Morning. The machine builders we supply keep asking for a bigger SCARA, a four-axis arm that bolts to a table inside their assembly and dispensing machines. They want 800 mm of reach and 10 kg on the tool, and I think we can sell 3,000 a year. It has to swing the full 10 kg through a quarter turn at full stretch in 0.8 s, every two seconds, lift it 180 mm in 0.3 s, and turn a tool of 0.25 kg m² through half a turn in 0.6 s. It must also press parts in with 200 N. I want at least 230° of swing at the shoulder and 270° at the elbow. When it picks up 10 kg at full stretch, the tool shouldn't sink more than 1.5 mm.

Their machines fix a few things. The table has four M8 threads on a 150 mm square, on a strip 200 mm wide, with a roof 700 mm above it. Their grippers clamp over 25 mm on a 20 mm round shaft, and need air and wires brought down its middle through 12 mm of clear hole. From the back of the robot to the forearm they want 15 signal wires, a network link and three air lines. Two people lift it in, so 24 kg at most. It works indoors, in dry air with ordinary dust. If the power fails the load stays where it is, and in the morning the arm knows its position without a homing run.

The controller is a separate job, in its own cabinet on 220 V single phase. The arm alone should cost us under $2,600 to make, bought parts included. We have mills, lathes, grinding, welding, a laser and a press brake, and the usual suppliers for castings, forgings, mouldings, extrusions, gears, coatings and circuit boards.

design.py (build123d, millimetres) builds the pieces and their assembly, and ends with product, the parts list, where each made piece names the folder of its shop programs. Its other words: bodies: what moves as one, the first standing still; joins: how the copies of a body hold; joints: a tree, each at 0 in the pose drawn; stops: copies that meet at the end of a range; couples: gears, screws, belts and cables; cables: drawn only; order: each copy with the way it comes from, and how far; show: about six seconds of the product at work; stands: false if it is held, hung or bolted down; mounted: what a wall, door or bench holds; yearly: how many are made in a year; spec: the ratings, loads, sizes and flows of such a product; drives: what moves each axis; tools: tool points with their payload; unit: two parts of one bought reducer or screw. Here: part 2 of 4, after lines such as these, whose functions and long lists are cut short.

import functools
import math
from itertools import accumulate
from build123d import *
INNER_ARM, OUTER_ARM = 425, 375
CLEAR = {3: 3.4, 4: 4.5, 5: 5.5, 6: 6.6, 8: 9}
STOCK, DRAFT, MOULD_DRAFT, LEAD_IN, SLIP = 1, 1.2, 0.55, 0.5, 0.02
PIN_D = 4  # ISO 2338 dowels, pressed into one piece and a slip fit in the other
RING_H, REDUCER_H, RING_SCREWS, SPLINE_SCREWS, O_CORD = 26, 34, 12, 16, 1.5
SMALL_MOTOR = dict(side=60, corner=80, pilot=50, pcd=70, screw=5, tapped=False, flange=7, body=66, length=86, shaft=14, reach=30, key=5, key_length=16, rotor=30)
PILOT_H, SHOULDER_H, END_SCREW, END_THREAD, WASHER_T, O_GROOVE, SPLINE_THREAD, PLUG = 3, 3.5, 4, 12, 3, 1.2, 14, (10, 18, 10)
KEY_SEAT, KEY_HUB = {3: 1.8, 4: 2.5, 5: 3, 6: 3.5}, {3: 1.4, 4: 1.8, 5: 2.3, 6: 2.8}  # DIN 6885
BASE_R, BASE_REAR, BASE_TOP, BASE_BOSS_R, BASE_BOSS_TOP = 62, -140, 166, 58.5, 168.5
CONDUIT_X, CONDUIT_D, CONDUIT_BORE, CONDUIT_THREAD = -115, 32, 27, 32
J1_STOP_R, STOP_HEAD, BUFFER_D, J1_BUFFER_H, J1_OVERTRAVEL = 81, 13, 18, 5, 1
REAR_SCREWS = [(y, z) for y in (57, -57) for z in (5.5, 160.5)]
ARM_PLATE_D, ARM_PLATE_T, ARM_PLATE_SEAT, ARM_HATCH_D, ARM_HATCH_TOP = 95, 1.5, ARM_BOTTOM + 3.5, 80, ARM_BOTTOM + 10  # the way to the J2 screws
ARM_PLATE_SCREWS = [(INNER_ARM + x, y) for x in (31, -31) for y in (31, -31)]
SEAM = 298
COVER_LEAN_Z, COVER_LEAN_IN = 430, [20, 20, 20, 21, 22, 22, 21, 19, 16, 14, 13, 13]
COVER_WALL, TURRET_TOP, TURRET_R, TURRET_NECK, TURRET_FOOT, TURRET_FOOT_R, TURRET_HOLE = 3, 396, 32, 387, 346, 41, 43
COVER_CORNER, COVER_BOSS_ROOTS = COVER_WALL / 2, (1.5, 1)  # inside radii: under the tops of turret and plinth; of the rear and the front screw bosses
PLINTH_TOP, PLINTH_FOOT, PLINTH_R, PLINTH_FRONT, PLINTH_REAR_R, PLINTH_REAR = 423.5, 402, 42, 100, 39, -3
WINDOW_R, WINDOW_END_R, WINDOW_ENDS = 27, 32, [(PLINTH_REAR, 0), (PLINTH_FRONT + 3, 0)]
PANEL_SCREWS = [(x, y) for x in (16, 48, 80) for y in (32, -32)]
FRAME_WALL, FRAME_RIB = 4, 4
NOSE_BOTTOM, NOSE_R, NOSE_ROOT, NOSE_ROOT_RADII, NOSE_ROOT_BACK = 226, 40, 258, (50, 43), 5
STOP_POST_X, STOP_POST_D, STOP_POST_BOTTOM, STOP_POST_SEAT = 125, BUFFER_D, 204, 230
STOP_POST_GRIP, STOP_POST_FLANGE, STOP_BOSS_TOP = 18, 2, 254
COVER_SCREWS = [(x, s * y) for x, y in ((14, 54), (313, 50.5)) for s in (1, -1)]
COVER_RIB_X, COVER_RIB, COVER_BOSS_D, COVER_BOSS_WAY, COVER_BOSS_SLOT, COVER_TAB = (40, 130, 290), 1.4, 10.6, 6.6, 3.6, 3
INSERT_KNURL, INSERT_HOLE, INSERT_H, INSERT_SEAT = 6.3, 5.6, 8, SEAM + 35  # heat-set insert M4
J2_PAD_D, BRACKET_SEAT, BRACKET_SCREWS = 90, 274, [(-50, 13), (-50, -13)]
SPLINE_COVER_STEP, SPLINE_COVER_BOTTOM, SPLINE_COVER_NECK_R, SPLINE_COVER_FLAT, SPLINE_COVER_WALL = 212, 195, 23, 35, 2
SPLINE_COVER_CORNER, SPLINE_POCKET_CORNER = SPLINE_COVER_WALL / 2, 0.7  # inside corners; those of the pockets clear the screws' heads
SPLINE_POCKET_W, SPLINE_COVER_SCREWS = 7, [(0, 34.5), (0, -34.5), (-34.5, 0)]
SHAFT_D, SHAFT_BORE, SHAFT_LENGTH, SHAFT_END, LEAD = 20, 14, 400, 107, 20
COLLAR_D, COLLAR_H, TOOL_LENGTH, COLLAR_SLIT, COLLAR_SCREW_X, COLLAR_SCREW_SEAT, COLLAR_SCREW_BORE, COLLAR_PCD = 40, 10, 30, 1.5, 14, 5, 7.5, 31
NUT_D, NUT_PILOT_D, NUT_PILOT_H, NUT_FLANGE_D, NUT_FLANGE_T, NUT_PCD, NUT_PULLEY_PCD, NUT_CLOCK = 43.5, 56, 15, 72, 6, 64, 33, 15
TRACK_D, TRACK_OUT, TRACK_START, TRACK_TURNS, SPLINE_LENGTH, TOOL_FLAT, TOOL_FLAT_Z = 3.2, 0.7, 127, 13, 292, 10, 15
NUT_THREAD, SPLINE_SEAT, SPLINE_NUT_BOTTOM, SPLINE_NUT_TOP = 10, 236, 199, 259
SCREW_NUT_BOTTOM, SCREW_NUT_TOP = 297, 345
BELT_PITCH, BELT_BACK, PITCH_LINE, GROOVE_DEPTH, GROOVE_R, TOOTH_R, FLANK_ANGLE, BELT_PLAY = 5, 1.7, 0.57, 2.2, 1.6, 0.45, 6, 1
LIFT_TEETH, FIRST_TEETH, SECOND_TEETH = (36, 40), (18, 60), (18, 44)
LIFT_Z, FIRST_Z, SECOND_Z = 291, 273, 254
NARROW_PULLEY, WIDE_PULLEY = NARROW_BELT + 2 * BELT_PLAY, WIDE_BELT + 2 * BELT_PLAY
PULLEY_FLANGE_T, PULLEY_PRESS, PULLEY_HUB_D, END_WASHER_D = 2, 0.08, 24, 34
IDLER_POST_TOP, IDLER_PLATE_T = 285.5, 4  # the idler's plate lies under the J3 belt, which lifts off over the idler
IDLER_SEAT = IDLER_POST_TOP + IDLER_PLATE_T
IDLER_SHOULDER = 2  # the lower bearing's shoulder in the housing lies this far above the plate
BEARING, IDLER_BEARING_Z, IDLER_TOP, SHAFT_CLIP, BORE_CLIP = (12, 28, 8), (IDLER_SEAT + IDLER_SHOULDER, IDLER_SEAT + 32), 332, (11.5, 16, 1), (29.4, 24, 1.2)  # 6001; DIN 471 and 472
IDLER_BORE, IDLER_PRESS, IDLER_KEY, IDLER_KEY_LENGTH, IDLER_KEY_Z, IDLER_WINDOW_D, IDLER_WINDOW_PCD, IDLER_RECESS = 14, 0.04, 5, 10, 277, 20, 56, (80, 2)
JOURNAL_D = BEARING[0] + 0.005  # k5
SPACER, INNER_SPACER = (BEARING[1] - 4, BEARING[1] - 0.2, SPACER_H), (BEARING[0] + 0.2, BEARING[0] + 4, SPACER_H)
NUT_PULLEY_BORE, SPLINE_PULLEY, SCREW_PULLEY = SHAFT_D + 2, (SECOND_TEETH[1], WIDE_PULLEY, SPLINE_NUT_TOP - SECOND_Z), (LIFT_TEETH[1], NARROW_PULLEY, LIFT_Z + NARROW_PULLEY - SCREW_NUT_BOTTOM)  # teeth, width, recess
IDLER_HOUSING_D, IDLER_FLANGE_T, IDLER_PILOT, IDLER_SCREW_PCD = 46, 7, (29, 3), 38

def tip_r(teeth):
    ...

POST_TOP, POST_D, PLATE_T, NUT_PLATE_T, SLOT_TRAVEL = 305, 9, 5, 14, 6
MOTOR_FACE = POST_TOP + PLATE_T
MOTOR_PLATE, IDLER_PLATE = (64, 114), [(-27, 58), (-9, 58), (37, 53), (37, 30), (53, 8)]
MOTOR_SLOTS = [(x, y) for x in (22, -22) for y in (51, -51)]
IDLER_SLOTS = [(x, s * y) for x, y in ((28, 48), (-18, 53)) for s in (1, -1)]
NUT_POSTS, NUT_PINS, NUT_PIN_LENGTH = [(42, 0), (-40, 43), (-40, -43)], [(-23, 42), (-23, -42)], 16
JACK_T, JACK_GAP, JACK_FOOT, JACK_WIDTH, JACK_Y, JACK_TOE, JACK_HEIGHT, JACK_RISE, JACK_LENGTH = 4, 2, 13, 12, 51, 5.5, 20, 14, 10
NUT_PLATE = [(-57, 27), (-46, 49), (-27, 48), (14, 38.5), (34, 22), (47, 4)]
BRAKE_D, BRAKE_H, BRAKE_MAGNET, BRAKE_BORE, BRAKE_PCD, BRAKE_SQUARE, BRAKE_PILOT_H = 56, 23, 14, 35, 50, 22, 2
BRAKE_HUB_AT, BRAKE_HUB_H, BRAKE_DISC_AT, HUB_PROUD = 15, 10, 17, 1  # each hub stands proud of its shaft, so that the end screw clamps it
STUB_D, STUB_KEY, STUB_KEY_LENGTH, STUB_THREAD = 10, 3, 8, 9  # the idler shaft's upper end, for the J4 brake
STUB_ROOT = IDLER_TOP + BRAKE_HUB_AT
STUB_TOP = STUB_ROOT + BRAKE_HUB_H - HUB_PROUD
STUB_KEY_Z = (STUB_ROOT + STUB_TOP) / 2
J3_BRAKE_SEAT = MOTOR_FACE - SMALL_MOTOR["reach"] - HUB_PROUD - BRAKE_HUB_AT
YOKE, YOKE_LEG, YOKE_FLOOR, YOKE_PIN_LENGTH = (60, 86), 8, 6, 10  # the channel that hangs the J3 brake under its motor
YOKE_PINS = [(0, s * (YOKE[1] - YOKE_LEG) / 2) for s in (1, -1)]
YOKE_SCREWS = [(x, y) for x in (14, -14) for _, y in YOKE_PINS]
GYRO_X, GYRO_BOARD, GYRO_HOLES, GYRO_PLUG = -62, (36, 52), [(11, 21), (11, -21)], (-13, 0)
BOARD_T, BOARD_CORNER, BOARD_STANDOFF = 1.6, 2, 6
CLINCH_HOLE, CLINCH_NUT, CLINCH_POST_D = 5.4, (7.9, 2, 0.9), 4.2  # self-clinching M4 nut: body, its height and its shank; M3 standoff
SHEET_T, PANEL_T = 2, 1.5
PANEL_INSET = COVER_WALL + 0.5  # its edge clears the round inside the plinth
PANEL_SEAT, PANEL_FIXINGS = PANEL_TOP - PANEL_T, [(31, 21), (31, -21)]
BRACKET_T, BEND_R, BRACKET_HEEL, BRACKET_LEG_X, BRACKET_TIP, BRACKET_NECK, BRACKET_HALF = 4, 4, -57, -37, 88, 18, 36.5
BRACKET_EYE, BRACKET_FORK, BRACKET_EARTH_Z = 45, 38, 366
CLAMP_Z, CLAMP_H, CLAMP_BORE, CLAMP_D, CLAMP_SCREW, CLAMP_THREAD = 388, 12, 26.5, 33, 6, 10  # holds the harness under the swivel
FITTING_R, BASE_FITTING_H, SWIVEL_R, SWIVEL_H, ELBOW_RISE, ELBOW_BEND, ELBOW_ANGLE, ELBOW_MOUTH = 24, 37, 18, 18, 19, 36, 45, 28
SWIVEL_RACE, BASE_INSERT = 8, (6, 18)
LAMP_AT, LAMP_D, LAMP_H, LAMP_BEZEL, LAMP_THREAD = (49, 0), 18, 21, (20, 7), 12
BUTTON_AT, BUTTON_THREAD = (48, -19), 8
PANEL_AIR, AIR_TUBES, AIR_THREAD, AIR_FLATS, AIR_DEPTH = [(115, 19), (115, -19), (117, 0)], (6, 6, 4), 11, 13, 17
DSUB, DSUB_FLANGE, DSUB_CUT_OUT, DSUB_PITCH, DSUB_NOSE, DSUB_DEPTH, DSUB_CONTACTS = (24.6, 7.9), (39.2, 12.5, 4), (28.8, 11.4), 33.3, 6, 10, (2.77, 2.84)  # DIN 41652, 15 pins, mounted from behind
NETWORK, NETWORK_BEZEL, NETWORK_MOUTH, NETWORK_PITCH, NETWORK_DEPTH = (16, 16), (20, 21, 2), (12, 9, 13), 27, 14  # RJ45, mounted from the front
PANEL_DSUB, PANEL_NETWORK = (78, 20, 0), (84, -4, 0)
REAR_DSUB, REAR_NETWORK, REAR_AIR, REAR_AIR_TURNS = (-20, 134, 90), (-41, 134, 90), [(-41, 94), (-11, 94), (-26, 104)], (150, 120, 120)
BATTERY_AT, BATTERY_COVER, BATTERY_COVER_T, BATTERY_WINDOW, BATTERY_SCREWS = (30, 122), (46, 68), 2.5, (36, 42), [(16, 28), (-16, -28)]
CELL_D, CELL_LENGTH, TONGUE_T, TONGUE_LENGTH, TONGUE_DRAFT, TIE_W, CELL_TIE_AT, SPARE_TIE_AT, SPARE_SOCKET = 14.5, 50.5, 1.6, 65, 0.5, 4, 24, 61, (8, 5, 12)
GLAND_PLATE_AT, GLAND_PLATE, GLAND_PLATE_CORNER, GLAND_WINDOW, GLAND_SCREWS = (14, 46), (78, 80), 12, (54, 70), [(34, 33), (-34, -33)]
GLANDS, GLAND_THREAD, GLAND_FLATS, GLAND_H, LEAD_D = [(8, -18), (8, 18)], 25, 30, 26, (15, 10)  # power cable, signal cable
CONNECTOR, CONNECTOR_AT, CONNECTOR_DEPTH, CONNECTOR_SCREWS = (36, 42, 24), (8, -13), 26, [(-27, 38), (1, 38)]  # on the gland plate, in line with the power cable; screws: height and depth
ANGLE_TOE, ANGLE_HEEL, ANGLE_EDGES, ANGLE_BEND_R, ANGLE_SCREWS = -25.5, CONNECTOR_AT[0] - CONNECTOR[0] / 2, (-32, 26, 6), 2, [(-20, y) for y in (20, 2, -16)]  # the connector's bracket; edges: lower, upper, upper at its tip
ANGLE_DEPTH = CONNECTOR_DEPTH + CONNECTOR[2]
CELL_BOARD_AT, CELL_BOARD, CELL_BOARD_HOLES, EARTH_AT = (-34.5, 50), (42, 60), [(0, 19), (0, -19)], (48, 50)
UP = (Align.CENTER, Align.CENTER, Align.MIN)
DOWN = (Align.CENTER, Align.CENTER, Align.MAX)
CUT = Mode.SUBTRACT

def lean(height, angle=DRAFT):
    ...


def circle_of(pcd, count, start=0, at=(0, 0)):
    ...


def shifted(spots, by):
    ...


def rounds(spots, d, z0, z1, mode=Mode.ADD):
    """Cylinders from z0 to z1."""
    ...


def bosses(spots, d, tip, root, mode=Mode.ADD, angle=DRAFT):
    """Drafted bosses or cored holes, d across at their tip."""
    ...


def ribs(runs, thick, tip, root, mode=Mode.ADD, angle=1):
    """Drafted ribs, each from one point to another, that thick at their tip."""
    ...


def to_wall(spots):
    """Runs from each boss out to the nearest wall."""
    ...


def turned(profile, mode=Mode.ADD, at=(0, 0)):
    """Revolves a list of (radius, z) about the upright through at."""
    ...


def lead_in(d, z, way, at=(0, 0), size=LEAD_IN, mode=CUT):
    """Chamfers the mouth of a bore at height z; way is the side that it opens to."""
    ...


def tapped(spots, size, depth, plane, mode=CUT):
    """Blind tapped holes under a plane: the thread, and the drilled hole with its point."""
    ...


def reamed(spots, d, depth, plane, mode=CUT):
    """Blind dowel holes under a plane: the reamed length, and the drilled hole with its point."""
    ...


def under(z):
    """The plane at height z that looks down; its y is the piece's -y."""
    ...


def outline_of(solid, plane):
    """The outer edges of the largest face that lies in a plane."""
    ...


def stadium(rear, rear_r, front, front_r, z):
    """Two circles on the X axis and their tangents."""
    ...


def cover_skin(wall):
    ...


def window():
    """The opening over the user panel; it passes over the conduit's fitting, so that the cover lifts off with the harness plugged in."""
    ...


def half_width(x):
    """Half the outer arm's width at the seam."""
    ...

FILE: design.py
def make_top_cover():
    tabs = [(x, side * (half_width(x) - FRAME_WALL - 2.2)) for x in COVER_RIB_X for side in (1, -1)]
    inside = cover_skin(COVER_WALL)
    with BuildPart() as ways:  # a cored way leads up to each insert; from there on the hole is closed all round
        bosses(COVER_SCREWS, COVER_BOSS_WAY, INSERT_SEAT, SEAM, angle=MOULD_DRAFT)
        ribs(to_wall(COVER_SCREWS), COVER_BOSS_SLOT, INSERT_SEAT, SEAM, angle=MOULD_DRAFT)
        bosses(COVER_SCREWS, INSERT_HOLE - 2 * lean(COVER_LEAN_Z - INSERT_SEAT, MOULD_DRAFT), COVER_LEAN_Z, INSERT_SEAT, angle=MOULD_DRAFT)
        add(inside, mode=Mode.INTERSECT)
    with BuildPart() as room:  # less the screw bosses and ribs
        add(inside)
        fillet([edge for top in (TURRET_TOP, PLINTH_TOP) for edge in outline_of(room.part, Plane.XY.offset(top - COVER_WALL)).edges()], COVER_CORNER)
        for spots, root in zip((COVER_SCREWS[:2], COVER_SCREWS[2:]), COVER_BOSS_ROOTS):
            with BuildSketch(Plane.XY.offset(SEAM - 2)):
                with Locations(*[(x, y + math.copysign(10, y)) for x, y in spots]):
                    SlotCenterToCenter(20, COVER_BOSS_D, rotation=90)
            extrude(amount=COVER_LEAN_Z - SEAM, taper=-MOULD_DRAFT, mode=CUT)
            fillet([edge for edge in room.edges(Select.NEW) if edge.center().Z > SEAM], root)
        ribs(to_wall([(x, y - math.copysign(2, y)) for x, y in tabs]), COVER_RIB, SEAM, COVER_LEAN_Z, CUT, MOULD_DRAFT)
    with BuildPart() as cover:
        add(cover_skin(0))
        add(room.part, mode=CUT)
        add(ways.part, mode=CUT)
        bosses([(OUTER_ARM, 0)], TURRET_HOLE, TURRET_TOP - 5, TURRET_TOP + 1, CUT, 2)
        with BuildSketch(Plane.XY.offset(PLINTH_TOP - COVER_WALL - 0.5)):
            add(window())
        extrude(amount=5, mode=CUT)
        rounds(PANEL_SCREWS, CLEAR[4], PLINTH_TOP - COVER_WALL - 0.5, PLINTH_TOP + 1, CUT)
        ribs([((x, y - 1.5), (x, y + 1.5)) for x, y in tabs], COVER_RIB - 0.3, SEAM - COVER_TAB, SEAM, angle=2)  # they locate the cover in the frame
    return cover.part


def make_spline_cover():
    wall, step, neck, low = SPLINE_COVER_WALL, SPLINE_COVER_STEP, SPLINE_COVER_NECK_R, SPLINE_COVER_BOTTOM
    with BuildPart() as cover:
        with BuildSketch(Plane.XZ):
            with BuildLine():
                Polyline((neck + 0.5, step - 6), (neck, low), (neck - wall, low), (neck - wall + 0.5, step - 6))
                RadiusArc((neck - wall + 0.5, step - 6), (neck + 6.5, step + wall), 6 + wall)
                Polyline((neck + 6.5, step + wall), (NOSE_R - 1.7 - wall, step + wall), (NOSE_R - wall, NOSE_BOTTOM), (NOSE_R, NOSE_BOTTOM), (NOSE_R - 2, step), (neck + 6.5, step))
                RadiusArc((neck + 6.5, step), (neck + 0.5, step - 6), -6.5)
            make_face()
        revolve(axis=Axis.Z)
        with BuildPart():  # the walls behind the flat and the screws' pockets
            add([ahead_of(SPLINE_COVER_FLAT - wall), *[screw_pocket(x, y, SPLINE_POCKET_W + 2 * wall - 0.4, NOSE_BOTTOM, step + 1) for x, y in SPLINE_COVER_SCREWS]])
            turned([(0, step), (NOSE_R - 3, step), (NOSE_R - 1, NOSE_BOTTOM), (0, NOSE_BOTTOM)], Mode.INTERSECT)
        roots = cover.edges(Select.NEW).filter_by_position(Axis.Z, step + 1, NOSE_BOTTOM - 1)
        skirt = [edge for edge in cover.edges().filter_by_position(Axis.Z, step + 1, step + wall + 1) if math.hypot(edge.center().X, edge.center().Y) > NOSE_R - 2 * wall]
        fillet(roots + skirt, SPLINE_COVER_CORNER)
        add(ahead_of(SPLINE_COVER_FLAT), mode=CUT)
        for x, y in SPLINE_COVER_SCREWS:  # a pocket for each screw, open to the outside
            add(screw_pocket(x, y, SPLINE_POCKET_W, NOSE_BOTTOM - wall, step - 1, SPLINE_POCKET_CORNER), mode=CUT)
        rounds(SPLINE_COVER_SCREWS, CLEAR[3], NOSE_BOTTOM - wall - 1, NOSE_BOTTOM, CUT)
    return cover.part


def ahead_of(x):
    """All that lies ahead of the spline cover's drafted flat."""
    with BuildPart() as beyond:
        with BuildSketch(Plane.XZ):
            Polygon((x - lean(NOSE_BOTTOM - SPLINE_COVER_BOTTOM, 2), SPLINE_COVER_BOTTOM), (2 * NOSE_R, SPLINE_COVER_BOTTOM), (2 * NOSE_R, NOSE_BOTTOM), (x, NOSE_BOTTOM), align=None)
        extrude(amount=NOSE_R, both=True)
    return beyond.part


def screw_pocket(x, y, width, top, bottom, corner=0):
    with BuildPart() as pocket:
        with BuildSketch(Plane.XY.offset(top)):
            with Locations(Rot(0, 0, math.degrees(math.atan2(y, x))) * Pos(math.hypot(x, y) + 6, 0)):
                SlotCenterToCenter(12, width)
        extrude(amount=bottom - top, taper=-1)
        if corner:
            fillet(pocket.edges().group_by(Axis.Z)[-1], corner)
    return pocket.part


def make_stop_post():
    """With its screw's head it is the core of the J2 buffer; the flange's seat is z = 0."""
    bore, r, core, t = CLEAR[8] / 2, STOP_POST_D / 2, STOP_HEAD / 2, STOP_POST_FLANGE
    with BuildPart() as post:
        turned([(bore, 0), (r, 0), (r, -t), (core, -t), (core, LEAD_IN - STOP_POST_GRIP), (core - LEAD_IN, -STOP_POST_GRIP), (bore, -STOP_POST_GRIP)])
    return post.part


def make_arm_plate():
    """Closes the hatch under the elbow.."""
    with BuildPart() as plate:
        rounds([(INNER_ARM, 0)], ARM_PLATE_D, 0, ARM_PLATE_T)
        rounds(ARM_PLATE_SCREWS, CLEAR[3], 0, ARM_PLATE_T, CUT)
    return plate.part


# ================================================================ Strain-wave joints
def keyway(bore, key, z0, z1):
    """A hub's keyway to DIN 6885, on the +X side."""
    with Locations((0, 0, z0)):
        Box(bore / 2 + KEY_HUB[key], key, z1 - z0, align=(Align.MIN, Align.CENTER, Align.MIN), mode=CUT)


def key_solid(shaft, key, length, middle, height, play=0):
    """A round-ended key, or its seat, in a shaft along Z."""
    with BuildPart() as solid:
        with BuildSketch(Plane.YZ.offset(shaft / 2 - KEY_SEAT[key])):
            with Locations((0, middle)):
                SlotOverall(length - play, key - play, rotation=90)
        extrude(amount=height)
    return solid.part


def key_middle(motor):
    return motor["reach"] - 1 - motor["key_length"] / 2


def make_key(shaft, key, length):
    return key_solid(shaft, key, length, 0, key, 0.03)  # h9


def make_motor(motor):
    """Housing and stator. The flange face is z = 0 and the shaft points up."""
    side, corners = motor["side"], circle_of(motor["pcd"], 4, 45)
    with BuildPart() as housing:
        with BuildSketch():
            Rectangle(side, side)
            Circle(motor["corner"] / 2, mode=Mode.INTERSECT)
        extrude(amount=-motor["body"])
        motor_reliefs(motor, -motor["flange"], -motor["body"])
        rounds(corners, motor["screw"] if motor["tapped"] else CLEAR[motor["screw"]], -motor["flange"], 0, CUT)
        rounds([(0, 0)], motor["pilot"] - SLIP, 0, PILOT_H)
        chamfer(housing.edges().group_by(Axis.Z)[-1], LEAD_IN)
        rounds([(0, 0)], motor["shaft"] + 3.05, -motor["body"], PILOT_H, CUT)
        rounds([(0, 0)], motor["rotor"] + 1, -motor["body"] + 8.9, -11.9, CUT)
        with Locations((side / 2, 0, -motor["body"] + PLUG[2] / 2 + 2)):  # keyed power plug
            Box(*PLUG, align=(Align.MIN, Align.CENTER, Align.CENTER))
    return housing.part


def motor_reliefs(motor, top, bottom):
    """The corners are cut back for the flange screws and their driver."""
    reach = motor["pcd"] / 2 / math.sqrt(2) - motor["screw"] - 0.5
    with BuildSketch(Plane.XY.offset(top)) as reliefs:
        with Locations(*[(sx * (reach + 15), sy * (reach + 15)) for sx in (1, -1) for sy in (1, -1)]):
            RectangleRounded(30, 30, motor["screw"])
    extrude(reliefs.sketch, amount=bottom - top, mode=CUT)


def make_rotor(motor):
    with BuildPart() as rotor:
        journal, core, end, shaft = motor["shaft"] / 2 + 1.5, motor["rotor"] / 2, -motor["body"], motor["shaft"] / 2 - SLIP / 4
        turned([(0, end), (journal, end), (journal, end + 9), (core, end + 9), (core, -12), (journal, -12), (journal, SHOULDER_H),
                (shaft, SHOULDER_H), (shaft, motor["reach"] - LEAD_IN), (shaft - LEAD_IN, motor["reach"]), (0, motor["reach"])])
        add(key_solid(motor["shaft"], motor["key"], motor["key_length"], key_middle(motor), 10), mode=CUT)
        rounds([(0, 0)], END_SCREW, motor["reach"] - END_THREAD, motor["reach"], CUT)
    return rotor.part


def make_encoder(motor):
    """Multi-turn absolute encoder under its cap, on the motor's tail."""
    with BuildPart() as cap:
        with BuildSketch(Plane.XY.offset(-motor["body"])):
            Rectangle(motor["side"] - 1, motor["side"] - 1)
        extrude(amount=motor["body"] - motor["length"])
        motor_reliefs(motor, -motor["body"], -motor["length"])
        rounds([(0, 0)], motor["side"] - 24, -motor["body"] - 3, -motor["body"], CUT)
        with Locations((motor["side"] / 2 - 0.5, 0, -motor["length"] + PLUG[2] / 2 + 2)):  # keyed signal plug
            Box(PLUG[0] + 0.5, *PLUG[1:], align=(Align.MIN, Align.CENTER, Align.CENTER))
    return cap.part


def o_groove(bore, face, way=-1, at=(0, 0)):
    """A groove that squeezes its O-ring by a fifth. As assembled each opens upward, so that the ring lies in it while the joint is closed."""
    inner, outer, floor = bore / 2 - 0.25, bore / 2 + O_CORD + 0.25, face + way * O_GROOVE
    turned([(inner, face), (outer, face), (outer, floor), (inner, floor)], CUT, at)


def make_flexspline(gear, grooved):
    """The hat: flange, diaphragm and toothed cup. The flange face is z = 0."""
    r, cup, rim = gear["d"] / 2 - SLIP / 2, gear["cup"] / 2, gear["flange_ring"] / 2 - 1.5
    with BuildPart() as hat:
        turned([(r, 3), (r, LEAD_IN), (r - LEAD_IN, 0), (rim, 0), (rim, 2.2), (cup - 0.7, 2.2), (cup - 0.7, REDUCER_H - 2), (cup, REDUCER_H - 2), (cup, 3)])
        if grooved:
            o_groove(gear["flange_ring"], 0, 1)
        rounds(circle_of(gear["ring_pcd"], RING_SCREWS), CLEAR[gear["screw"]], 0, 3, CUT)
    return hat.part


def race(gear, play):
    """The line on which the crossed rollers run between the two rings, from the bottom up."""
    r, middle = gear["race"] / 2 + play, RING_H / 2
    return [(r, middle - 2.5), (r + 2.5, middle), (r, middle + 2.5)]


def make_output_bearing(gear):
    """Outer ring of the crossed-roller bearing."""
    r, inner = gear["d"] / 2 - SLIP / 2, gear["race"] / 2 + 0.03
    with BuildPart() as ring:
        turned([(r, 3), (inner, 3), *race(gear, 0.03), (inner, RING_H), (r, RING_H)])
        rounds(circle_of(gear["ring_pcd"], RING_SCREWS), CLEAR[gear["screw"]], 3, RING_H, CUT)
    return ring.part


def make_circular_spline(gear, grooved):
    """The circular spline with the bearing's inner ring and rollers."""
    bore, r, pilot = gear["cup"] / 2 + 0.1, gear["race"] / 2, gear["spline_d"] / 2 - SLIP / 2
    with BuildPart() as ring:
        turned([(bore + 0.5, 4), (r, 4), *race(gear, 0), (r, RING_H), (pilot, RING_H), (pilot, REDUCER_H - LEAD_IN), (pilot - LEAD_IN, REDUCER_H), (bore, REDUCER_H), (bore, REDUCER_H - 14), (bore + 0.5, REDUCER_H - 14)])
        if grooved:
            o_groove(gear["spline_ring"], REDUCER_H)
        rounds(circle_of(gear["spline_pcd"], SPLINE_SCREWS), gear["screw"], REDUCER_H - SPLINE_THREAD, REDUCER_H, CUT)
    return ring.part


def make_wave_generator(gear, motor):
    bore, hub, cam, end = motor["shaft"] / 2, gear["hub"] / 2, gear["cup"] / 2 - 0.75, gear["shaft_end"]
    with BuildPart() as generator:
        turned([(bore, 3.5), (bore + 1, 2.5), (hub, 2.5), (hub, end - 4), (cam, end - 4), (cam, REDUCER_H - 3), (hub + 0.5, REDUCER_H - 3), (hub + 0.5, end), (bore, end)])
        keyway(motor["shaft"], motor["key"], 0, end)
        rounds(circle_of(gear["washer_pcd"], 3, 60), 3, end - 10, end, CUT)
    return generator.part


def make_generator_washer(gear):
    r = gear["hub"] / 2 - 1
    with BuildPart() as washer:
        turned([(0, 0), (r, 0), (r, WASHER_T - 0.3), (r - 0.3, WASHER_T), (0, WASHER_T)])
        rounds([(0, 0)], CLEAR[END_SCREW], 0, WASHER_T, CUT)
        rounds(circle_of(gear["washer_pcd"], 3, 60), CLEAR[3], 0, WASHER_T, CUT)
    return washer.part


# ================================================================ Ball screw spline
def make_shaft():
    """Hollow, with a right-hand ball track, four spline tracks, and the tool's flat and cone seat. Its lower end is z = 0."""
    r = SHAFT_D / 2
    with BuildPart() as shaft:
        turned([(SHAFT_BORE / 2, 0), (r - LEAD_IN, 0), (r, LEAD_IN), (r, SHAFT_LENGTH - LEAD_IN), (r - LEAD_IN, SHAFT_LENGTH), (SHAFT_BORE / 2, SHAFT_LENGTH)])
        path = Edge.make_helix(LEAD, LEAD, r + TRACK_OUT)
        turn = Solid.sweep(Face(Wire.make_circle(TRACK_D / 2, Plane(path @ 0, z_dir=path % 0))), Wire([path]), is_frenet=True)
        for k in range(TRACK_TURNS):
            add(Pos(0, 0, TRACK_START + k * LEAD) * turn, mode=CUT)
        rounds(spline_tracks(), TRACK_D, -1, SPLINE_LENGTH, CUT)
        with Locations((r - 1, 0, TOOL_FLAT_Z)):
            Box(5, 12, TOOL_FLAT, align=(Align.MIN, Align.CENTER, Align.CENTER), mode=CUT)
        with Locations(Plane.YZ.offset(r - 1) * Pos(0, TOOL_FLAT_Z)):
            Cone(0, 1.5, 1.5, align=DOWN, mode=CUT)
    return shaft.part


def spline_tracks():
    return [p for start in (60, 120) for p in circle_of(SHAFT_D + 2 * TRACK_OUT, 2, start)]


def make_nut_bearing():
    """Flanged outer ring of a rotary nut's support bearing. The flange's seat is z = 0.."""
    bore, pilot, middle = NUT_D / 2 + 0.03, NUT_PILOT_D / 2 - SLIP / 2, -4
    with BuildPart() as ring:
        turned([(bore, -NUT_PILOT_H), (pilot - LEAD_IN, -NUT_PILOT_H), (pilot, LEAD_IN - NUT_PILOT_H), (pilot, 0), (NUT_FLANGE_D / 2, 0), (NUT_FLANGE_D / 2, NUT_FLANGE_T),
                (bore, NUT_FLANGE_T), (bore, middle + 3), (bore + 3, middle), (bore, middle - 3)])
        rounds(circle_of(NUT_PCD, 6, NUT_CLOCK), CLEAR[4], 0, NUT_FLANGE_T, CUT)
    return ring.part


def make_spline_nut():
    r, low, top, middle = NUT_D / 2, SPLINE_NUT_BOTTOM - SPLINE_SEAT, SPLINE_NUT_TOP - SPLINE_SEAT, -4
    with BuildPart() as nut:
        turned([(SHAFT_D / 2 + 0.03, low), (r - 4, low), (r - 4, -NUT_PILOT_H - 3), (r, -NUT_PILOT_H - 3), (r, middle - 3), (r + 3, middle), (r, middle + 3), (r, top - LEAD_IN), (r - LEAD_IN, top), (SHAFT_D / 2 + 0.03, top)])
        rounds(spline_tracks(), TRACK_D - 0.06, low + 5, top - 20)  # the ball rows
        rounds(circle_of(NUT_PULLEY_PCD, 6), 4, top - NUT_THREAD, top, CUT)
    return nut.part


def make_screw_nut():
    seat = POST_TOP + NUT_PLATE_T
    r, low, top, middle = NUT_D / 2, SCREW_NUT_BOTTOM - seat, SCREW_NUT_TOP - seat, -4
    with BuildPart() as nut:
        turned([(SHAFT_D / 2 + 0.03, low), (r - LEAD_IN, low), (r, low + LEAD_IN), (r, middle - 3), (r + 3, middle), (r, middle + 3), (r, NUT_FLANGE_T + 3), (r - 2, NUT_FLANGE_T + 3), (r - 2, top), (SHAFT_D / 2 + 0.03, top)])
        rounds(circle_of(NUT_PULLEY_PCD, 6), 4, low, low + NUT_THREAD, CUT)
    return nut.part


def make_stop_collar():
    r, seat = COLLAR_D / 2, Plane((COLLAR_SCREW_X, 0, COLLAR_H / 2), (1, 0, 0), (0, 1, 0))
    with BuildPart() as collar:
        turned([(SHAFT_D / 2, LEAD_IN), (SHAFT_D / 2 + LEAD_IN, 0), (r - LEAD_IN, 0), (r, LEAD_IN), (r, COLLAR_H - LEAD_IN), (r - LEAD_IN, COLLAR_H), (SHAFT_D / 2 + LEAD_IN, COLLAR_H), (SHAFT_D / 2, COLLAR_H - LEAD_IN)])
        Box(COLLAR_D, COLLAR_SLIT, COLLAR_H, align=(Align.MIN, Align.CENTER, Align.MIN), mode=CUT)
        for d, start, length in ((COLLAR_SCREW_BORE, COLLAR_SCREW_SEAT, r), (CLEAR[4], 0, r), (4, -r, r)):
            with Locations(seat.offset(start)):
                Cylinder(d / 2, length, align=UP, mode=CUT)
        rounds(circle_of(COLLAR_PCD, 2, 90), 4, 0, COLLAR_H, CUT)  # M4, for the tool's stay
    return collar.part


# ================================================================ Belt drives
def groove_side(teeth):
    """The middle of a groove's round floor, and four points up its side: the flank's foot and head, and the middle and end of the tooth's round. The groove opens toward +X."""
    middle, a, reach = tip_r(teeth) - GROOVE_DEPTH + GROOVE_R, math.radians(FLANK_ANGLE), tip_r(teeth) - TOOTH_R + 0.01
    along, across = Vector(math.cos(a), math.sin(a)), Vector(-math.sin(a), math.cos(a))
    foot = Vector(middle, 0) + across * GROOVE_R
    beside = foot + across * TOOTH_R
    centre = beside + along * (math.sqrt(reach ** 2 - beside.dot(across) ** 2) - beside.dot(along))
    out = centre.normalized()
    return middle, foot, *(centre + way.normalized() * TOOTH_R for way in (-across, out - across, out))


def grooves(teeth, z0, z1):
    """HTD 5M grooves with rounded tooth tips; a tooth stands on +X, over the keyway."""
    middle, *side = groove_side(teeth)
    left, right = ([(p.X, s * p.Y, z0) for p in (*side, side[-1] + Vector(1, 0))] for s in (1, -1))
    edges = [Edge.make_three_point_arc(right[0], (middle - GROOVE_R, 0, z0), left[0]), Edge.make_line(left[4], right[4])]
    for foot, head, crest, tip, clear in (left, right):
        edges += [Edge.make_line(foot, head), Edge.make_three_point_arc(head, crest, tip), Edge.make_line(tip, clear)]
    extrude([Rot(0, 0, 360 * (k + 0.5) / teeth) * Face(Wire(edges)) for k in range(teeth)], z1 - z0, dir=(0, 0, 1), mode=CUT)


def flange_seat(teeth):
    """The shoulder under the roots that takes a pulley's flange, to the half millimetre."""
    return math.floor(4 * (tip_r(teeth) - GROOVE_DEPTH) - 0.6) / 2


def motor_pulley_outline(teeth, z, pressed_flanges):
    """(radius, z) of a motor pulley from the bottom up, with two seats for flanges or one flange of its own; its hub reaches the shoulder of the motor's shaft."""
    seat, hub, top, t = (flange_seat(teeth) + PULLEY_PRESS) / 2, PULLEY_HUB_D / 2, MOTOR_FACE - SHOULDER_H - z, PULLEY_FLANGE_T
    tips, r, side = [(tip_r(teeth), 0), (tip_r(teeth), NARROW_PULLEY)], flange_r(teeth), NARROW_PULLEY
    if pressed_flanges:
        return [(seat - 0.3, -t), (seat, 0.3 - t), (seat, 0), *tips, (seat, side), (seat, side + t), (seat - 0.3, side + t + 0.3), (hub, side + t + 0.3), (hub, top)]
    return [*tips, (r - 1.5, side), (r, side + 0.4), (r, side + t), (hub, side + t), (hub, top)]


def make_motor_pulley(teeth, z, pressed_flanges):
    outline, bore = motor_pulley_outline(teeth, z, pressed_flanges), SMALL_MOTOR["shaft"] / 2
    low, top = outline[0][1], outline[-1][1]
    with BuildPart() as pulley:
        turned([(bore, low), *outline, (bore + LEAD_IN, top), (bore, top - LEAD_IN)])
        keyway(2 * bore, SMALL_MOTOR["key"], low, top)
        grooves(teeth, 0, NARROW_PULLEY)
    return pulley.part


def make_j3_motor_pulley():
    return make_motor_pulley(LIFT_TEETH[0], LIFT_Z, True)


def make_j4_motor_pulley():
    return make_motor_pulley(FIRST_TEETH[0], FIRST_Z, False)


def flange_r(teeth):
    return math.ceil(tip_r(teeth) + 2.5)


def make_pulley_flange(teeth):
    r, t = flange_r(teeth), PULLEY_FLANGE_T
    with BuildPart() as flange:
        turned([(flange_seat(teeth) / 2, 0), (r - 1.5, 0), (r, 0.4), (r, t), (flange_seat(teeth) / 2, t)])
    return flange.part


def make_end_washer():
    """Clamps what sits on a shaft's end; under a J4 belt it is the lower flange."""
    with BuildPart() as washer:
        turned([(CLEAR[4] / 2, 0), (END_WASHER_D / 2, 0), (END_WASHER_D / 2, PULLEY_FLANGE_T - 0.4), (END_WASHER_D / 2 - 1.5, PULLEY_FLANGE_T), (CLEAR[4] / 2, PULLEY_FLANGE_T)])
    return washer.part


def make_nut_pulley(teeth, width, recess):
    """Sits over the end of a rotary nut; the recess opens downward."""
    bore, pilot = NUT_PULLEY_BORE / 2, (NUT_D + SLIP) / 2
    with BuildPart() as pulley:
        turned([(pilot, recess), (pilot, LEAD_IN), (pilot + LEAD_IN, 0), (tip_r(teeth), 0), (tip_r(teeth), width), (bore, width), (bore, recess)])
        rounds(circle_of(NUT_PULLEY_PCD, 6), CLEAR[4], 0, width, CUT)
        grooves(teeth, 0, width)
    return pulley.part


def make_spline_pulley():
    return make_nut_pulley(*SPLINE_PULLEY)


def make_screw_pulley():
    return make_nut_pulley(*SCREW_PULLEY)


def make_idler_pulley():
    """Shrunk and keyed on the idler shaft. Its boss is the second belt's upper flange, and its recess clears the housing's screws."""
    r, bore, boss, low = tip_r(FIRST_TEETH[1]), IDLER_BORE / 2, END_WASHER_D / 2, SECOND_Z + WIDE_PULLEY - FIRST_Z
    recess, web = IDLER_RECESS[0] / 2, NARROW_PULLEY - IDLER_RECESS[1]
    with BuildPart() as pulley:
        turned([(bore, low + LEAD_IN), (bore + LEAD_IN, low), (boss - 1.5, low), (boss, low + 0.4), (boss, 0), (r, 0), (r, NARROW_PULLEY), (recess, NARROW_PULLEY), (recess, web), (bore, web)])
        rounds(circle_of(IDLER_WINDOW_PCD, 6, 30), IDLER_WINDOW_D, 0, NARROW_PULLEY, CUT)
        keyway(IDLER_BORE, IDLER_KEY, low, NARROW_PULLEY)
        grooves(FIRST_TEETH[1], 0, NARROW_PULLEY)
    return pulley.part


def idler_shaft_outline(stock=0):
    """(radius, z) from the pinion's lower face up: pinion, the pulley's seat, journal and stub."""
    shoulder, clip, root, top = (z - SECOND_Z for z in (IDLER_BEARING_Z[0], IDLER_BEARING_Z[1] + BEARING[2], STUB_ROOT, STUB_TOP))
    tips, seat, r, stub = tip_r(SECOND_TEETH[0]), (IDLER_BORE + IDLER_PRESS) / 2 + stock, JOURNAL_D / 2 + stock, (STUB_D - SLIP) / 2
    return [(tips, 0), (tips, WIDE_PULLEY), (seat, WIDE_PULLEY), (seat, shoulder - 0.3), (seat - 0.3, shoulder), (r, shoulder),
            (r, clip), (SHAFT_CLIP[0] / 2, clip), (SHAFT_CLIP[0] / 2, clip + 1.1), (r, clip + 1.1), (r, root - 0.3), (r - 0.3, root), (stub, root), (stub, top - 0.3), (stub - 0.3, top)]


def make_idler_shaft():
    outline = idler_shaft_outline()
    with BuildPart() as shaft:
        turned([(0, 0), *outline, (0, outline[-1][1])])
        grooves(SECOND_TEETH[0], 0, WIDE_PULLEY)
        add(key_solid(IDLER_BORE, IDLER_KEY, IDLER_KEY_LENGTH, IDLER_KEY_Z - SECOND_Z, 5), mode=CUT)
        add(key_solid(STUB_D, STUB_KEY, STUB_KEY_LENGTH, STUB_KEY_Z - SECOND_Z, 5), mode=CUT)
        tapped([(0, 0)], END_SCREW, 10, under(0))
        tapped([(0, 0)], END_SCREW, STUB_THREAD, Plane.XY.offset(outline[-1][1]))
    return shaft.part


def make_idler_housing():
    """Stands on the idler plate at z = 0. The spigot that centres the J4 brake is turned with the bearing seats."""
    bore, r, flange, pilot, spigot = BEARING[1] / 2, IDLER_HOUSING_D / 2, BRAKE_D / 2, IDLER_PILOT[0] / 2 - 0.1, (BRAKE_BORE - SLIP) / 2
    low, seat, clip = -IDLER_PILOT[1], IDLER_TOP - IDLER_SEAT, IDLER_BEARING_Z[1] + BEARING[2] - IDLER_SEAT
    top = seat + BRAKE_PILOT_H
    with BuildPart() as housing:
        turned([(bore - 2, low), (pilot - LEAD_IN, low), (pilot, low + LEAD_IN), (pilot, 0), (r, 0), (r, seat - IDLER_FLANGE_T), (flange, seat - IDLER_FLANGE_T), (flange, seat),
                (spigot, seat), (spigot, top - LEAD_IN), (spigot - LEAD_IN, top), (bore + LEAD_IN, top), (bore, top - LEAD_IN),
                (bore, clip + 1.3), (BORE_CLIP[0] / 2, clip + 1.3), (BORE_CLIP[0] / 2, clip), (bore, clip), (bore, IDLER_SHOULDER), (bore - 2, IDLER_SHOULDER)])
        rounds(circle_of(BRAKE_PCD, 3), 3, seat - IDLER_FLANGE_T, seat, CUT)
        tapped(circle_of(IDLER_SCREW_PCD, 4, 45), 4, 10, under(0))
    return housing.part


def make_ring(bore, outside, height):
    with BuildPart() as ring:
        Cylinder(outside / 2, height, align=UP)
        Hole(bore / 2)
    return ring.part


def make_bearing_spacer():
    return make_ring(*SPACER)


def make_inner_spacer():
    """Lets the shaft be pressed through both inner rings without loading the balls."""
    return make_ring(*INNER_SPACER)


def make_circlip(bore, outside, thick):
    with BuildPart() as clip:
        add(make_ring(bore, outside, thick))
        Box(outside, 2.5, thick, align=(Align.MIN, Align.CENTER, Align.MIN), mode=CUT)
    return clip.part


def make_belt(teeth, distance, width):
    """Its back, which lies on the tips of both pulleys."""
    small, large = (tip_r(n) for n in teeth)
    with BuildPart() as belt:
        with BuildSketch():
            add(Face(stadium(0, small + BELT_BACK, distance, large + BELT_BACK, 0)))
            add(Face(stadium(0, small, distance, large, 0)), mode=CUT)
        extrude(amount=width, dir=(0, 0, 1))
    return belt.part


def slots(spots):
    """The slots in which a plate slides to tension its belt."""
    with BuildSketch() as openings:
        with Locations(*spots):
            SlotCenterToCenter(SLOT_TRAVEL, CLEAR[4])
    return openings.sketch


def mirrored_outline(half, corner):
    with BuildSketch() as outline:
        Polygon(*[(x, -y) for x, y in half], *half[::-1], align=None)
        fillet(outline.vertices(), corner)
    return outline.sketch


def make_motor_plate(stock=0):
    """The motor's pilot and the dowel holes of the brake's yoke are cut in one set-up."""
    with BuildPart() as plate:
        with BuildSketch():
            RectangleRounded(*MOTOR_PLATE, 3)
            add(slots(MOTOR_SLOTS), mode=CUT)
        extrude(amount=PLATE_T)
        rounds([(0, 0)], SMALL_MOTOR["pilot"] - 2 * stock, 0, PLATE_T, CUT)
        lead_in(SMALL_MOTOR["pilot"] - 2 * stock, PLATE_T, 1)
        rounds(circle_of(SMALL_MOTOR["pcd"], 4, 45), SMALL_MOTOR["screw"], 0, PLATE_T, CUT)
        rounds(YOKE_SCREWS, CLEAR[4], 0, PLATE_T, CUT)
        rounds(YOKE_PINS, PIN_D + SLIP, 0, PLATE_T, CUT)
    return plate.part


def make_idler_plate():
    with BuildPart() as plate:
        with BuildSketch():
            add(mirrored_outline(IDLER_PLATE, 3))
            add(slots(IDLER_SLOTS), mode=CUT)
        extrude(amount=IDLER_PLATE_T, dir=(0, 0, 1))
        rounds([(0, 0)], IDLER_PILOT[0] + 0.1, 0, IDLER_PLATE_T, CUT)
        rounds(circle_of(IDLER_SCREW_PCD, 4, 45), CLEAR[4], 0, IDLER_PLATE_T, CUT)
    return plate.part

def yoke_section(stock=0):
    """(y, z) round the channel; the brake's seat is z = 0."""
    half, top = YOKE[1] / 2, POST_TOP - J3_BRAKE_SEAT + stock
    side = [(half, -YOKE_FLOOR), (half, top), (half - YOKE_LEG, top), (half - YOKE_LEG, BRAKE_PILOT_H)]
    return side + [(-y, z) for y, z in side[::-1]]


def make_brake_plate():
    """A yoke, dowelled under the J3 motor's plate; its bored recess centres the brake on the motor's shaft."""
    top = Plane.XY.offset(POST_TOP - J3_BRAKE_SEAT)
    with BuildPart() as yoke:
        with BuildSketch(Plane.YZ):
            Polygon(*yoke_section(), align=None)
        extrude(amount=YOKE[0] / 2, both=True)
        rounds([(0, 0)], BRAKE_D + SLIP, 0, BRAKE_PILOT_H, CUT)
        lead_in(BRAKE_D + SLIP, BRAKE_PILOT_H, 1)
        rounds([(0, 0)], BRAKE_BORE + 1, -YOKE_FLOOR, 0, CUT)
        rounds(circle_of(BRAKE_PCD, 3), 3, -YOKE_FLOOR, 0, CUT)
        tapped(YOKE_SCREWS, 4, 9, top)
        reamed(YOKE_PINS, PIN_D, YOKE_PIN_LENGTH - PLATE_T + 1, top)
    return yoke.part


def make_pin(length):
    with BuildPart() as pin:
        Cylinder(PIN_D / 2, length, align=UP)
        chamfer(pin.edges().filter_by(GeomType.CIRCLE), 0.1 * PIN_D)
    return pin.part


def make_brake():
    """Magnet body, armature and end plate of the spring-applied brake; its mounting face is z = 0, and both its rim and its bore are registers."""
    r, bore, disc, screws = BRAKE_D / 2, BRAKE_BORE / 2, BRAKE_DISC_AT, circle_of(BRAKE_PCD, 3)
    with BuildPart() as brake:
        turned([(bore, 0), (r, 0), (r, BRAKE_H), (bore, BRAKE_H), (bore, disc + 3.1), (r - 5, disc + 3.1), (r - 5, disc - 0.1), (bore, disc - 0.1)])
        rounds(screws, CLEAR[3], 0, BRAKE_MAGNET, CUT)
        rounds(screws, 6.5, BRAKE_MAGNET, BRAKE_H, CUT)
        with Locations((-r + 1, 0, 8)):  # lead outlet
            Box(5, 8, 6, align=(Align.MAX, Align.CENTER, Align.CENTER))
    return brake.part


def make_brake_disc():
    with BuildPart() as disc:
        Cylinder(BRAKE_D / 2 - 6.5, 3, align=UP)
        Box(BRAKE_SQUARE + 0.1, BRAKE_SQUARE + 0.1, 3, rotation=(0, 0, 45), align=UP, mode=CUT)
    return disc.part


def make_brake_hub(bore, key):
    """The keyway lies toward a corner."""
    with BuildPart() as hub:
        Box(BRAKE_SQUARE, BRAKE_SQUARE, BRAKE_HUB_H, rotation=(0, 0, 45), align=UP)
        chamfer(hub.edges().filter_by(Axis.Z), 2)
        Hole(bore / 2)
        keyway(bore, key, 0, BRAKE_HUB_H)
    return hub.part


def make_standoff(size, flats, length, stud, depth):
    """Hexagon standoff: the stud points down from z = 0."""
    with BuildPart() as standoff:
        with BuildSketch():
            RegularPolygon(flats / 2, 6, major_radius=False)
        extrude(amount=length)
        rounds([(0, 0)], size, -stud, 0)
        rounds([(0, 0)], size, length - depth, length, CUT)
    return standoff.part


def make_tension_bracket():
    """A slice of bright steel angle. The origin is under the foot's screw; the jack screw pushes toward -X."""
    back, t = JACK_GAP - JACK_FOOT, JACK_T
    with BuildPart() as bracket:
        with BuildSketch(Plane.XZ):
            Polygon((back, 0), (JACK_TOE, 0), (JACK_TOE, t), (back + t, t), (back + t, JACK_HEIGHT), (back, JACK_HEIGHT), align=None)
        extrude(amount=JACK_WIDTH / 2, both=True)
        rounds([(0, 0)], CLEAR[4], 0, t, CUT)
        with Locations(Plane.YZ.offset(back) * Pos(0, JACK_RISE)):
            Cylinder(2, t, align=UP, mode=CUT)
    return bracket.part


def nearest(sketch, point):
    return min(sketch.vertices(), key=lambda v: math.hypot(v.X - point[0], v.Y - point[1]))


def nut_plate_outline():
    return mirrored_outline(NUT_PLATE, 4)


def make_nut_plate():
    with BuildPart() as plate:
        extrude(nut_plate_outline(), NUT_PLATE_T, dir=(0, 0, 1))
        rounds([(0, 0)], NUT_PILOT_D, 0, NUT_PLATE_T, CUT)
        lead_in(NUT_PILOT_D, NUT_PLATE_T, 1)
        rounds(circle_of(NUT_PCD, 6, NUT_CLOCK), 4, 0, NUT_PLATE_T, CUT)
        rounds(NUT_POSTS, CLEAR[5], 0, NUT_PLATE_T, CUT)
        rounds(NUT_PINS, PIN_D + SLIP, 0, NUT_PLATE_T, CUT)  # the dowels put the screw nut in line with the spline nut
        rounds([(GYRO_X + x, y) for x, y in GYRO_HOLES], 3, 0, NUT_PLATE_T, CUT)
    return plate.part


# ================================================================ Panels, boards and fittings
def make_panel_bracket():
    """Stands behind the J2 motor, and carries the user panel and the rim of the cover's window.."""
    t, top, leg = BRACKET_T, PANEL_SEAT, BRACKET_LEG_X
    with BuildPart() as bracket:
        with BuildSketch(Plane.XZ) as profile:
            Polygon((BRACKET_HEEL, BRACKET_SEAT), (leg + t, BRACKET_SEAT), (leg + t, top - t), (BRACKET_TIP, top - t), (BRACKET_TIP, top), (leg, top), (leg, BRACKET_SEAT + t), (BRACKET_HEEL, BRACKET_SEAT + t), align=None)
            for outside, inside in (((leg + t, BRACKET_SEAT), (leg, BRACKET_SEAT + t)), ((leg, top), (leg + t, top - t))):
                fillet(nearest(profile, outside), BEND_R + t)
                fillet(nearest(profile, inside), BEND_R)
        extrude(amount=BRACKET_HALF + 1, both=True)
        extrude(Pos(0, 0, BRACKET_SEAT) * bracket_plan(), top - BRACKET_SEAT, dir=(0, 0, 1), mode=Mode.INTERSECT)
        rounds(PANEL_SCREWS, 4, top - t, top, CUT)
        rounds(PANEL_FIXINGS, 3, top - t, top, CUT)
        rounds(BRACKET_SCREWS, CLEAR[4], BRACKET_SEAT, BRACKET_SEAT + t, CUT)
        for z, d in ((BRACKET_EARTH_Z, 4), (CLAMP_Z, CLEAR[CLAMP_SCREW])):  # M4 for the earth lead; the harness clamp's screw
            with Locations(Plane.YZ.offset(leg) * Pos(0, z)):
                Cylinder(d / 2, t, align=UP, mode=CUT)
    return bracket.part


def bracket_plan():
    side = [(BRACKET_HEEL, BRACKET_NECK), (BRACKET_LEG_X + BRACKET_T + BEND_R + 2, BRACKET_NECK), (-18, 28), (8, BRACKET_HALF), (BRACKET_TIP, BRACKET_HALF)]
    with BuildSketch() as plan:
        Polygon(*[(x, -y) for x, y in side], *side[::-1], align=None)
        Circle(BRACKET_EYE / 2, mode=CUT)
        with Locations((BRACKET_FORK, 0)):
            RectangleRounded(PLINTH_FRONT, 2 * WINDOW_R, 4, align=(Align.MIN, Align.CENTER), mode=CUT)
    return plan.sketch


def socket_holes(dsub, network):
    """Cut-outs, each at (x, y, angle), for a 15-pin D-sub (DIN 41652, shell A, whose plug passes through the sheet) and a network socket."""
    with BuildSketch() as holes:
        with Locations(Pos(*dsub[:2]) * Rot(0, 0, dsub[2])):
            RectangleRounded(*DSUB_CUT_OUT, 2)
            SlotCenterToCenter(DSUB_PITCH, CLEAR[3] - 0.2)
        with Locations(Pos(*network[:2]) * Rot(0, 0, network[2])):
            RectangleRounded(NETWORK[0] + 0.5, NETWORK[1] + 0.5, 1)
            with Locations(*circle_of(NETWORK_PITCH, 2)):
                Circle(CLEAR[3] / 2)
    return holes.sketch


def make_user_panel():
    with BuildPart() as panel:
        with BuildSketch():
            add(Face(stadium(PLINTH_REAR, PLINTH_REAR_R - PANEL_INSET, PLINTH_FRONT, PLINTH_R - PANEL_INSET, 0)))
            add(socket_holes(PANEL_DSUB, PANEL_NETWORK), mode=CUT)
        extrude(amount=PANEL_T, dir=(0, 0, 1))
        for spots, d in (([(0, 0)], CONDUIT_THREAD + 0.5), (PANEL_SCREWS, CLEAR[4]), (PANEL_FIXINGS, CLEAR[3]), ([LAMP_AT], LAMP_THREAD + 0.2), ([BUTTON_AT], BUTTON_THREAD + 0.2), (PANEL_AIR, AIR_THREAD + 0.3)):
            rounds(spots, d, 0, PANEL_T, CUT)
    return panel.part


REAR_NUTS, REAR_POSTS = shifted(BATTERY_SCREWS, BATTERY_AT) + shifted(GLAND_SCREWS, GLAND_PLATE_AT), shifted(CELL_BOARD_HOLES, CELL_BOARD_AT)
REAR_CLINCHED = [(REAR_NUTS, CLINCH_HOLE), (REAR_POSTS, CLINCH_POST_D), ([EARTH_AT], 4)]  # self-clinching nuts, standoffs and stud


def make_rear_plate():
    """Seen from behind: x to the right, y up from the table."""
    with BuildPart() as plate:
        with BuildSketch():
            with Locations((0, BASE_TOP / 2)):
                RectangleRounded(2 * BASE_R - 2, BASE_TOP - 2, 3)
            add(socket_holes(REAR_DSUB, REAR_NETWORK), mode=CUT)
            for at, size in ((BATTERY_AT, BATTERY_WINDOW), (GLAND_PLATE_AT, GLAND_WINDOW)):
                with Locations(at):
                    RectangleRounded(*size, 3, mode=CUT)
        extrude(amount=SHEET_T)
        for spots, d in ((REAR_SCREWS, CLEAR[4]), (REAR_AIR, AIR_THREAD + 0.3), *REAR_CLINCHED):
            rounds(spots, d, 0, SHEET_T, CUT)
    return plate.part


def make_gland_plate():
    with BuildPart() as plate:
        with BuildSketch() as outline:
            Rectangle(*GLAND_PLATE)
            chamfer([v for v in outline.vertices() if v.X * v.Y < 0], GLAND_PLATE_CORNER)
            fillet(outline.vertices(), 5)
        extrude(amount=SHEET_T)
        for spots, d in ((GLANDS, GLAND_THREAD + 0.3), (GLAND_SCREWS, CLEAR[4]), (ANGLE_SCREWS, CLEAR[3])):
            rounds(spots, d, 0, SHEET_T, CUT)
    return plate.part


def make_connector_bracket():
    """An angle inside the gland plate that holds the power cable's connector. Its foot's face is z = 0, and y runs down.."""
    t, heel, (low, high, tip) = SHEET_T, ANGLE_HEEL, ANGLE_EDGES
    with BuildPart() as bracket:
        with BuildSketch(Plane.XZ.offset(high)) as profile:
            Polygon((ANGLE_TOE, 0), (heel, 0), (heel, ANGLE_DEPTH), (heel - t, ANGLE_DEPTH), (heel - t, t), (ANGLE_TOE, t), align=None)
            fillet(nearest(profile, (heel, 0)), ANGLE_BEND_R + t)
            fillet(nearest(profile, (heel - t, t)), ANGLE_BEND_R)
        extrude(amount=low - high)
        with BuildSketch(Plane.YZ.offset(heel - t)):
            Polygon((-high, CONNECTOR_DEPTH - high + tip), (-tip, CONNECTOR_DEPTH), (-tip, ANGLE_DEPTH), (-high, ANGLE_DEPTH), align=None)
            with Locations(*[(-y, depth) for y, depth in CONNECTOR_SCREWS]):
                Circle(CLEAR[3] / 2)
        extrude(amount=t, mode=CUT)
        rounds([(x, -y) for x, y in ANGLE_SCREWS], 3, 0, t, CUT)
    return bracket.part


def tongue_half(depth):
    """Half the thickness of the battery cover's tongue, that far into the base."""
    return TONGUE_T / 2 + lean(TONGUE_LENGTH - depth, TONGUE_DRAFT)


def make_battery_cover():
    """The face on the rear plate is z = 0."""
    with BuildPart() as cover:
        with BuildSketch():
            RectangleRounded(*BATTERY_COVER, 4)
        extrude(amount=BATTERY_COVER_T, taper=2)
        rounds(BATTERY_SCREWS, CLEAR[4], 0, BATTERY_COVER_T, CUT)
        half = CELL_D - tongue_half(0) + TONGUE_T / 2
        ribs([((-half, 0), (half, 0))], TONGUE_T, -TONGUE_LENGTH, 0, angle=TONGUE_DRAFT)
    return cover.part


def on_tongue(depth):
    """On the tongue's upper face, looking along it into the base; y points into the tongue."""
    return Pos(0, tongue_half(depth), -depth) * Rot(180 - TONGUE_DRAFT, 0, 0)


def cell_places():
    """Two cells on each side of the tongue."""
    return [Rot(0, 0, turn) * on_tongue(1) * Pos(x, -CELL_D / 2) for turn in (0, 180) for x in (CELL_D / 2, -CELL_D / 2)]


def make_cell():
    with BuildPart() as cell:
        Cylinder(CELL_D / 2, CELL_LENGTH, align=UP)
        chamfer(cell.edges().filter_by(GeomType.CIRCLE), 0.5)
    return cell.part


def make_cell_tie():
    """Round the tongue and the cells."""
    half = tongue_half(CELL_TIE_AT - TIE_W / 2) + CELL_D
    with BuildPart() as tie:
        with BuildSketch():
            RectangleRounded(2 * CELL_D + 2, 2 * half + 2, CELL_D / 2 + 1)
            RectangleRounded(2 * CELL_D, 2 * half, CELL_D / 2, mode=CUT)
        extrude(amount=TIE_W / 2, both=True)
    return tie.part


def make_socket_tie():
    """Round the tongue and the spare socket."""
    half = tongue_half(SPARE_TIE_AT - TIE_W / 2)
    side = [(CELL_D, -half), (CELL_D, half), (SPARE_SOCKET[0] / 2, half + SPARE_SOCKET[1])]
    with BuildPart() as tie:
        with BuildSketch():
            held = Polygon(*side, *[(-x, y) for x, y in side[::-1]], align=None)
            offset(amount=1)
            add(held, mode=CUT)
        extrude(amount=TIE_W / 2, both=True)
    return tie.part


def make_spare_socket():
    """A new cell is plugged in here before an old one comes off."""
    with BuildPart() as socket:
        Box(*SPARE_SOCKET, align=(Align.CENTER, Align.MAX, Align.MIN))
        with Locations((0, -SPARE_SOCKET[1], 1)):
            Box(SPARE_SOCKET[0] - 2, SPARE_SOCKET[1] - 1, 4, align=(Align.CENTER, Align.MIN, Align.MIN), mode=CUT)
    return socket.part


def make_board(size, holes):
    with BuildPart() as board:
        with BuildSketch():
            RectangleRounded(*size, BOARD_CORNER)
            with Locations(*holes):
                Circle(1.6, mode=CUT)
        extrude(amount=BOARD_T)
    return board.part


def make_gyro_board():
    return make_board(GYRO_BOARD, GYRO_HOLES)


def make_junction_board():
    return make_board(CELL_BOARD, CELL_BOARD_HOLES)


def make_insert():
    """Drawn at the size of its tapered hole: the knurl, 0.35 a side larger, melts into the boss."""
    with BuildPart() as insert:
        bosses([(0, 0)], INSERT_HOLE - 2 * lean(INSERT_H, MOULD_DRAFT), -INSERT_H, 0, angle=MOULD_DRAFT)
        Hole(2)
    return insert.part


def make_clinch_nut():
    body, height, shank = CLINCH_NUT
    with BuildPart() as nut:
        turned([(2, -shank), (CLINCH_HOLE / 2, -shank), (CLINCH_HOLE / 2, 0), (body / 2, 0), (body / 2, height), (2, height)])
    return nut.part


def make_stud(size, length):
    """Self-clinching."""
    with BuildPart() as stud:
        Cylinder(size / 2, length, align=UP)
        chamfer(stud.edges().sort_by(Axis.Z)[-1], 0.12 * size)
    return stud.part


OUTER_SLOTS, INNER_SLOTS = circle_of(20.4, 10), circle_of(7.8, 5)
HARNESS = {"network": (5, OUTER_SLOTS[0]), "air 1": (6, OUTER_SLOTS[1]), "user wires": (6, OUTER_SLOTS[2]), "J3 encoder": (4.5, OUTER_SLOTS[3]),  # diameter and place in the conduit
           "J3 power": (5.5, OUTER_SLOTS[4]), "J2 power": (5.5, OUTER_SLOTS[5]), "J2 encoder": (4.5, OUTER_SLOTS[6]), "J4 power": (5.5, OUTER_SLOTS[7]),
           "J4 encoder": (4.5, OUTER_SLOTS[8]), "air 2": (6, OUTER_SLOTS[9]), "air 3": (4, INNER_SLOTS[0]), "gyro": (3.5, INNER_SLOTS[1]),
           "lamp": (2.5, INNER_SLOTS[2]), "brakes": (3, INNER_SLOTS[3]), "brake button": (2.5, INNER_SLOTS[4]), "earth": (2.5, (0, 0))}


def make_harness_clamp():
    """A rubber-lined clip on a threaded stand-off. It holds the harness on the J2 axis, well under the swivel.."""
    foot = Plane.YZ.offset(BRACKET_LEG_X + BRACKET_T)
    with BuildPart() as clamp:
        Cylinder(CLAMP_D / 2, CLAMP_H)
        with Locations(foot):
            Cylinder(CLAMP_H / 2 - 0.5, -foot.origin.X, align=UP)
            Cylinder(CLAMP_SCREW / 2, CLAMP_THREAD, align=UP, mode=CUT)
        Cylinder(CLAMP_BORE / 2, CLAMP_H, mode=CUT)
    return clamp.part


def conduit_nut(z):
    """The ribbed cap nut of a conduit fitting, from z up."""
    with BuildPart() as nut:
        turned([(0, z), (FITTING_R - 1, z), (FITTING_R - 1, z + 13), (FITTING_R - 4, z + 16), (0, z + 16)])
        with Locations(*[Rot(0, 0, 20 * k) * Pos(FITTING_R - 1.2, 0, z + 1) for k in range(18)]):
            Box(2, 2.5, 11, align=UP)
    return nut.part


def make_base_fitting():
    """Straight conduit fitting, M32 x 1.5, in whose lock ring the conduit turns as J1 swings. Its seat is z = 0."""
    with BuildPart() as fitting:
        turned([(0, -9), (CONDUIT_THREAD / 2, -9), (CONDUIT_THREAD / 2, 0), (FITTING_R, 0), (FITTING_R, 7), (FITTING_R - 4, 7), (FITTING_R - 4, 11), (FITTING_R, 11), (FITTING_R, 14), (FITTING_R - 3, 14),
                (FITTING_R - 3, 17), (FITTING_R - 0.5, 17), (FITTING_R - 0.5, 20), (FITTING_R - 3, 20), (FITTING_R - 3, BASE_FITTING_H - 15), (0, BASE_FITTING_H - 15)])
        add(conduit_nut(BASE_FITTING_H - 16))
        rounds([(0, 0)], CONDUIT_BORE, -9, BASE_FITTING_H, CUT)
        rounds([(0, 0)], CONDUIT_D + 0.2, BASE_FITTING_H - 12, BASE_FITTING_H, CUT)
        rounds([(0, 0)], CONDUIT_BORE + 1, *BASE_INSERT)  # a slit rubber insert that the cap nut squeezes on the leads; its slits are left out
        for d, (u, v) in HARNESS.values():
            rounds([(-u, v)], d + 0.1, *BASE_INSERT, CUT)
    return fitting.part


def make_swivel_base():
    """The fixed half of the swivelling fitting, M32 x 1.5; the leads pass loose through its smooth bore."""
    bore, journal = CONDUIT_BORE / 2, SWIVEL_R + 0.1
    with BuildPart() as base:
        turned([(bore, -8), (CONDUIT_THREAD / 2, -8), (CONDUIT_THREAD / 2, 0), (FITTING_R + 1, 0), (FITTING_R + 1, 7), (FITTING_R, 7), (FITTING_R, SWIVEL_H - 1), (FITTING_R - 1, SWIVEL_H),
                (journal, SWIVEL_H), (journal, SWIVEL_RACE + 4.1), (journal + 2, SWIVEL_RACE + 4.1), (journal + 2, SWIVEL_RACE - 0.1), (bore, SWIVEL_RACE - 0.1)])
    return base.part


def elbow_mouth():
    """Where the bend of the swivel ends, looking out along the conduit."""
    a = math.radians(ELBOW_ANGLE)
    return Plane((-ELBOW_BEND * (1 - math.cos(a)), 0, ELBOW_RISE + ELBOW_BEND * math.sin(a)), (math.cos(a), 0, math.sin(a)), (-math.sin(a), 0, math.cos(a)))
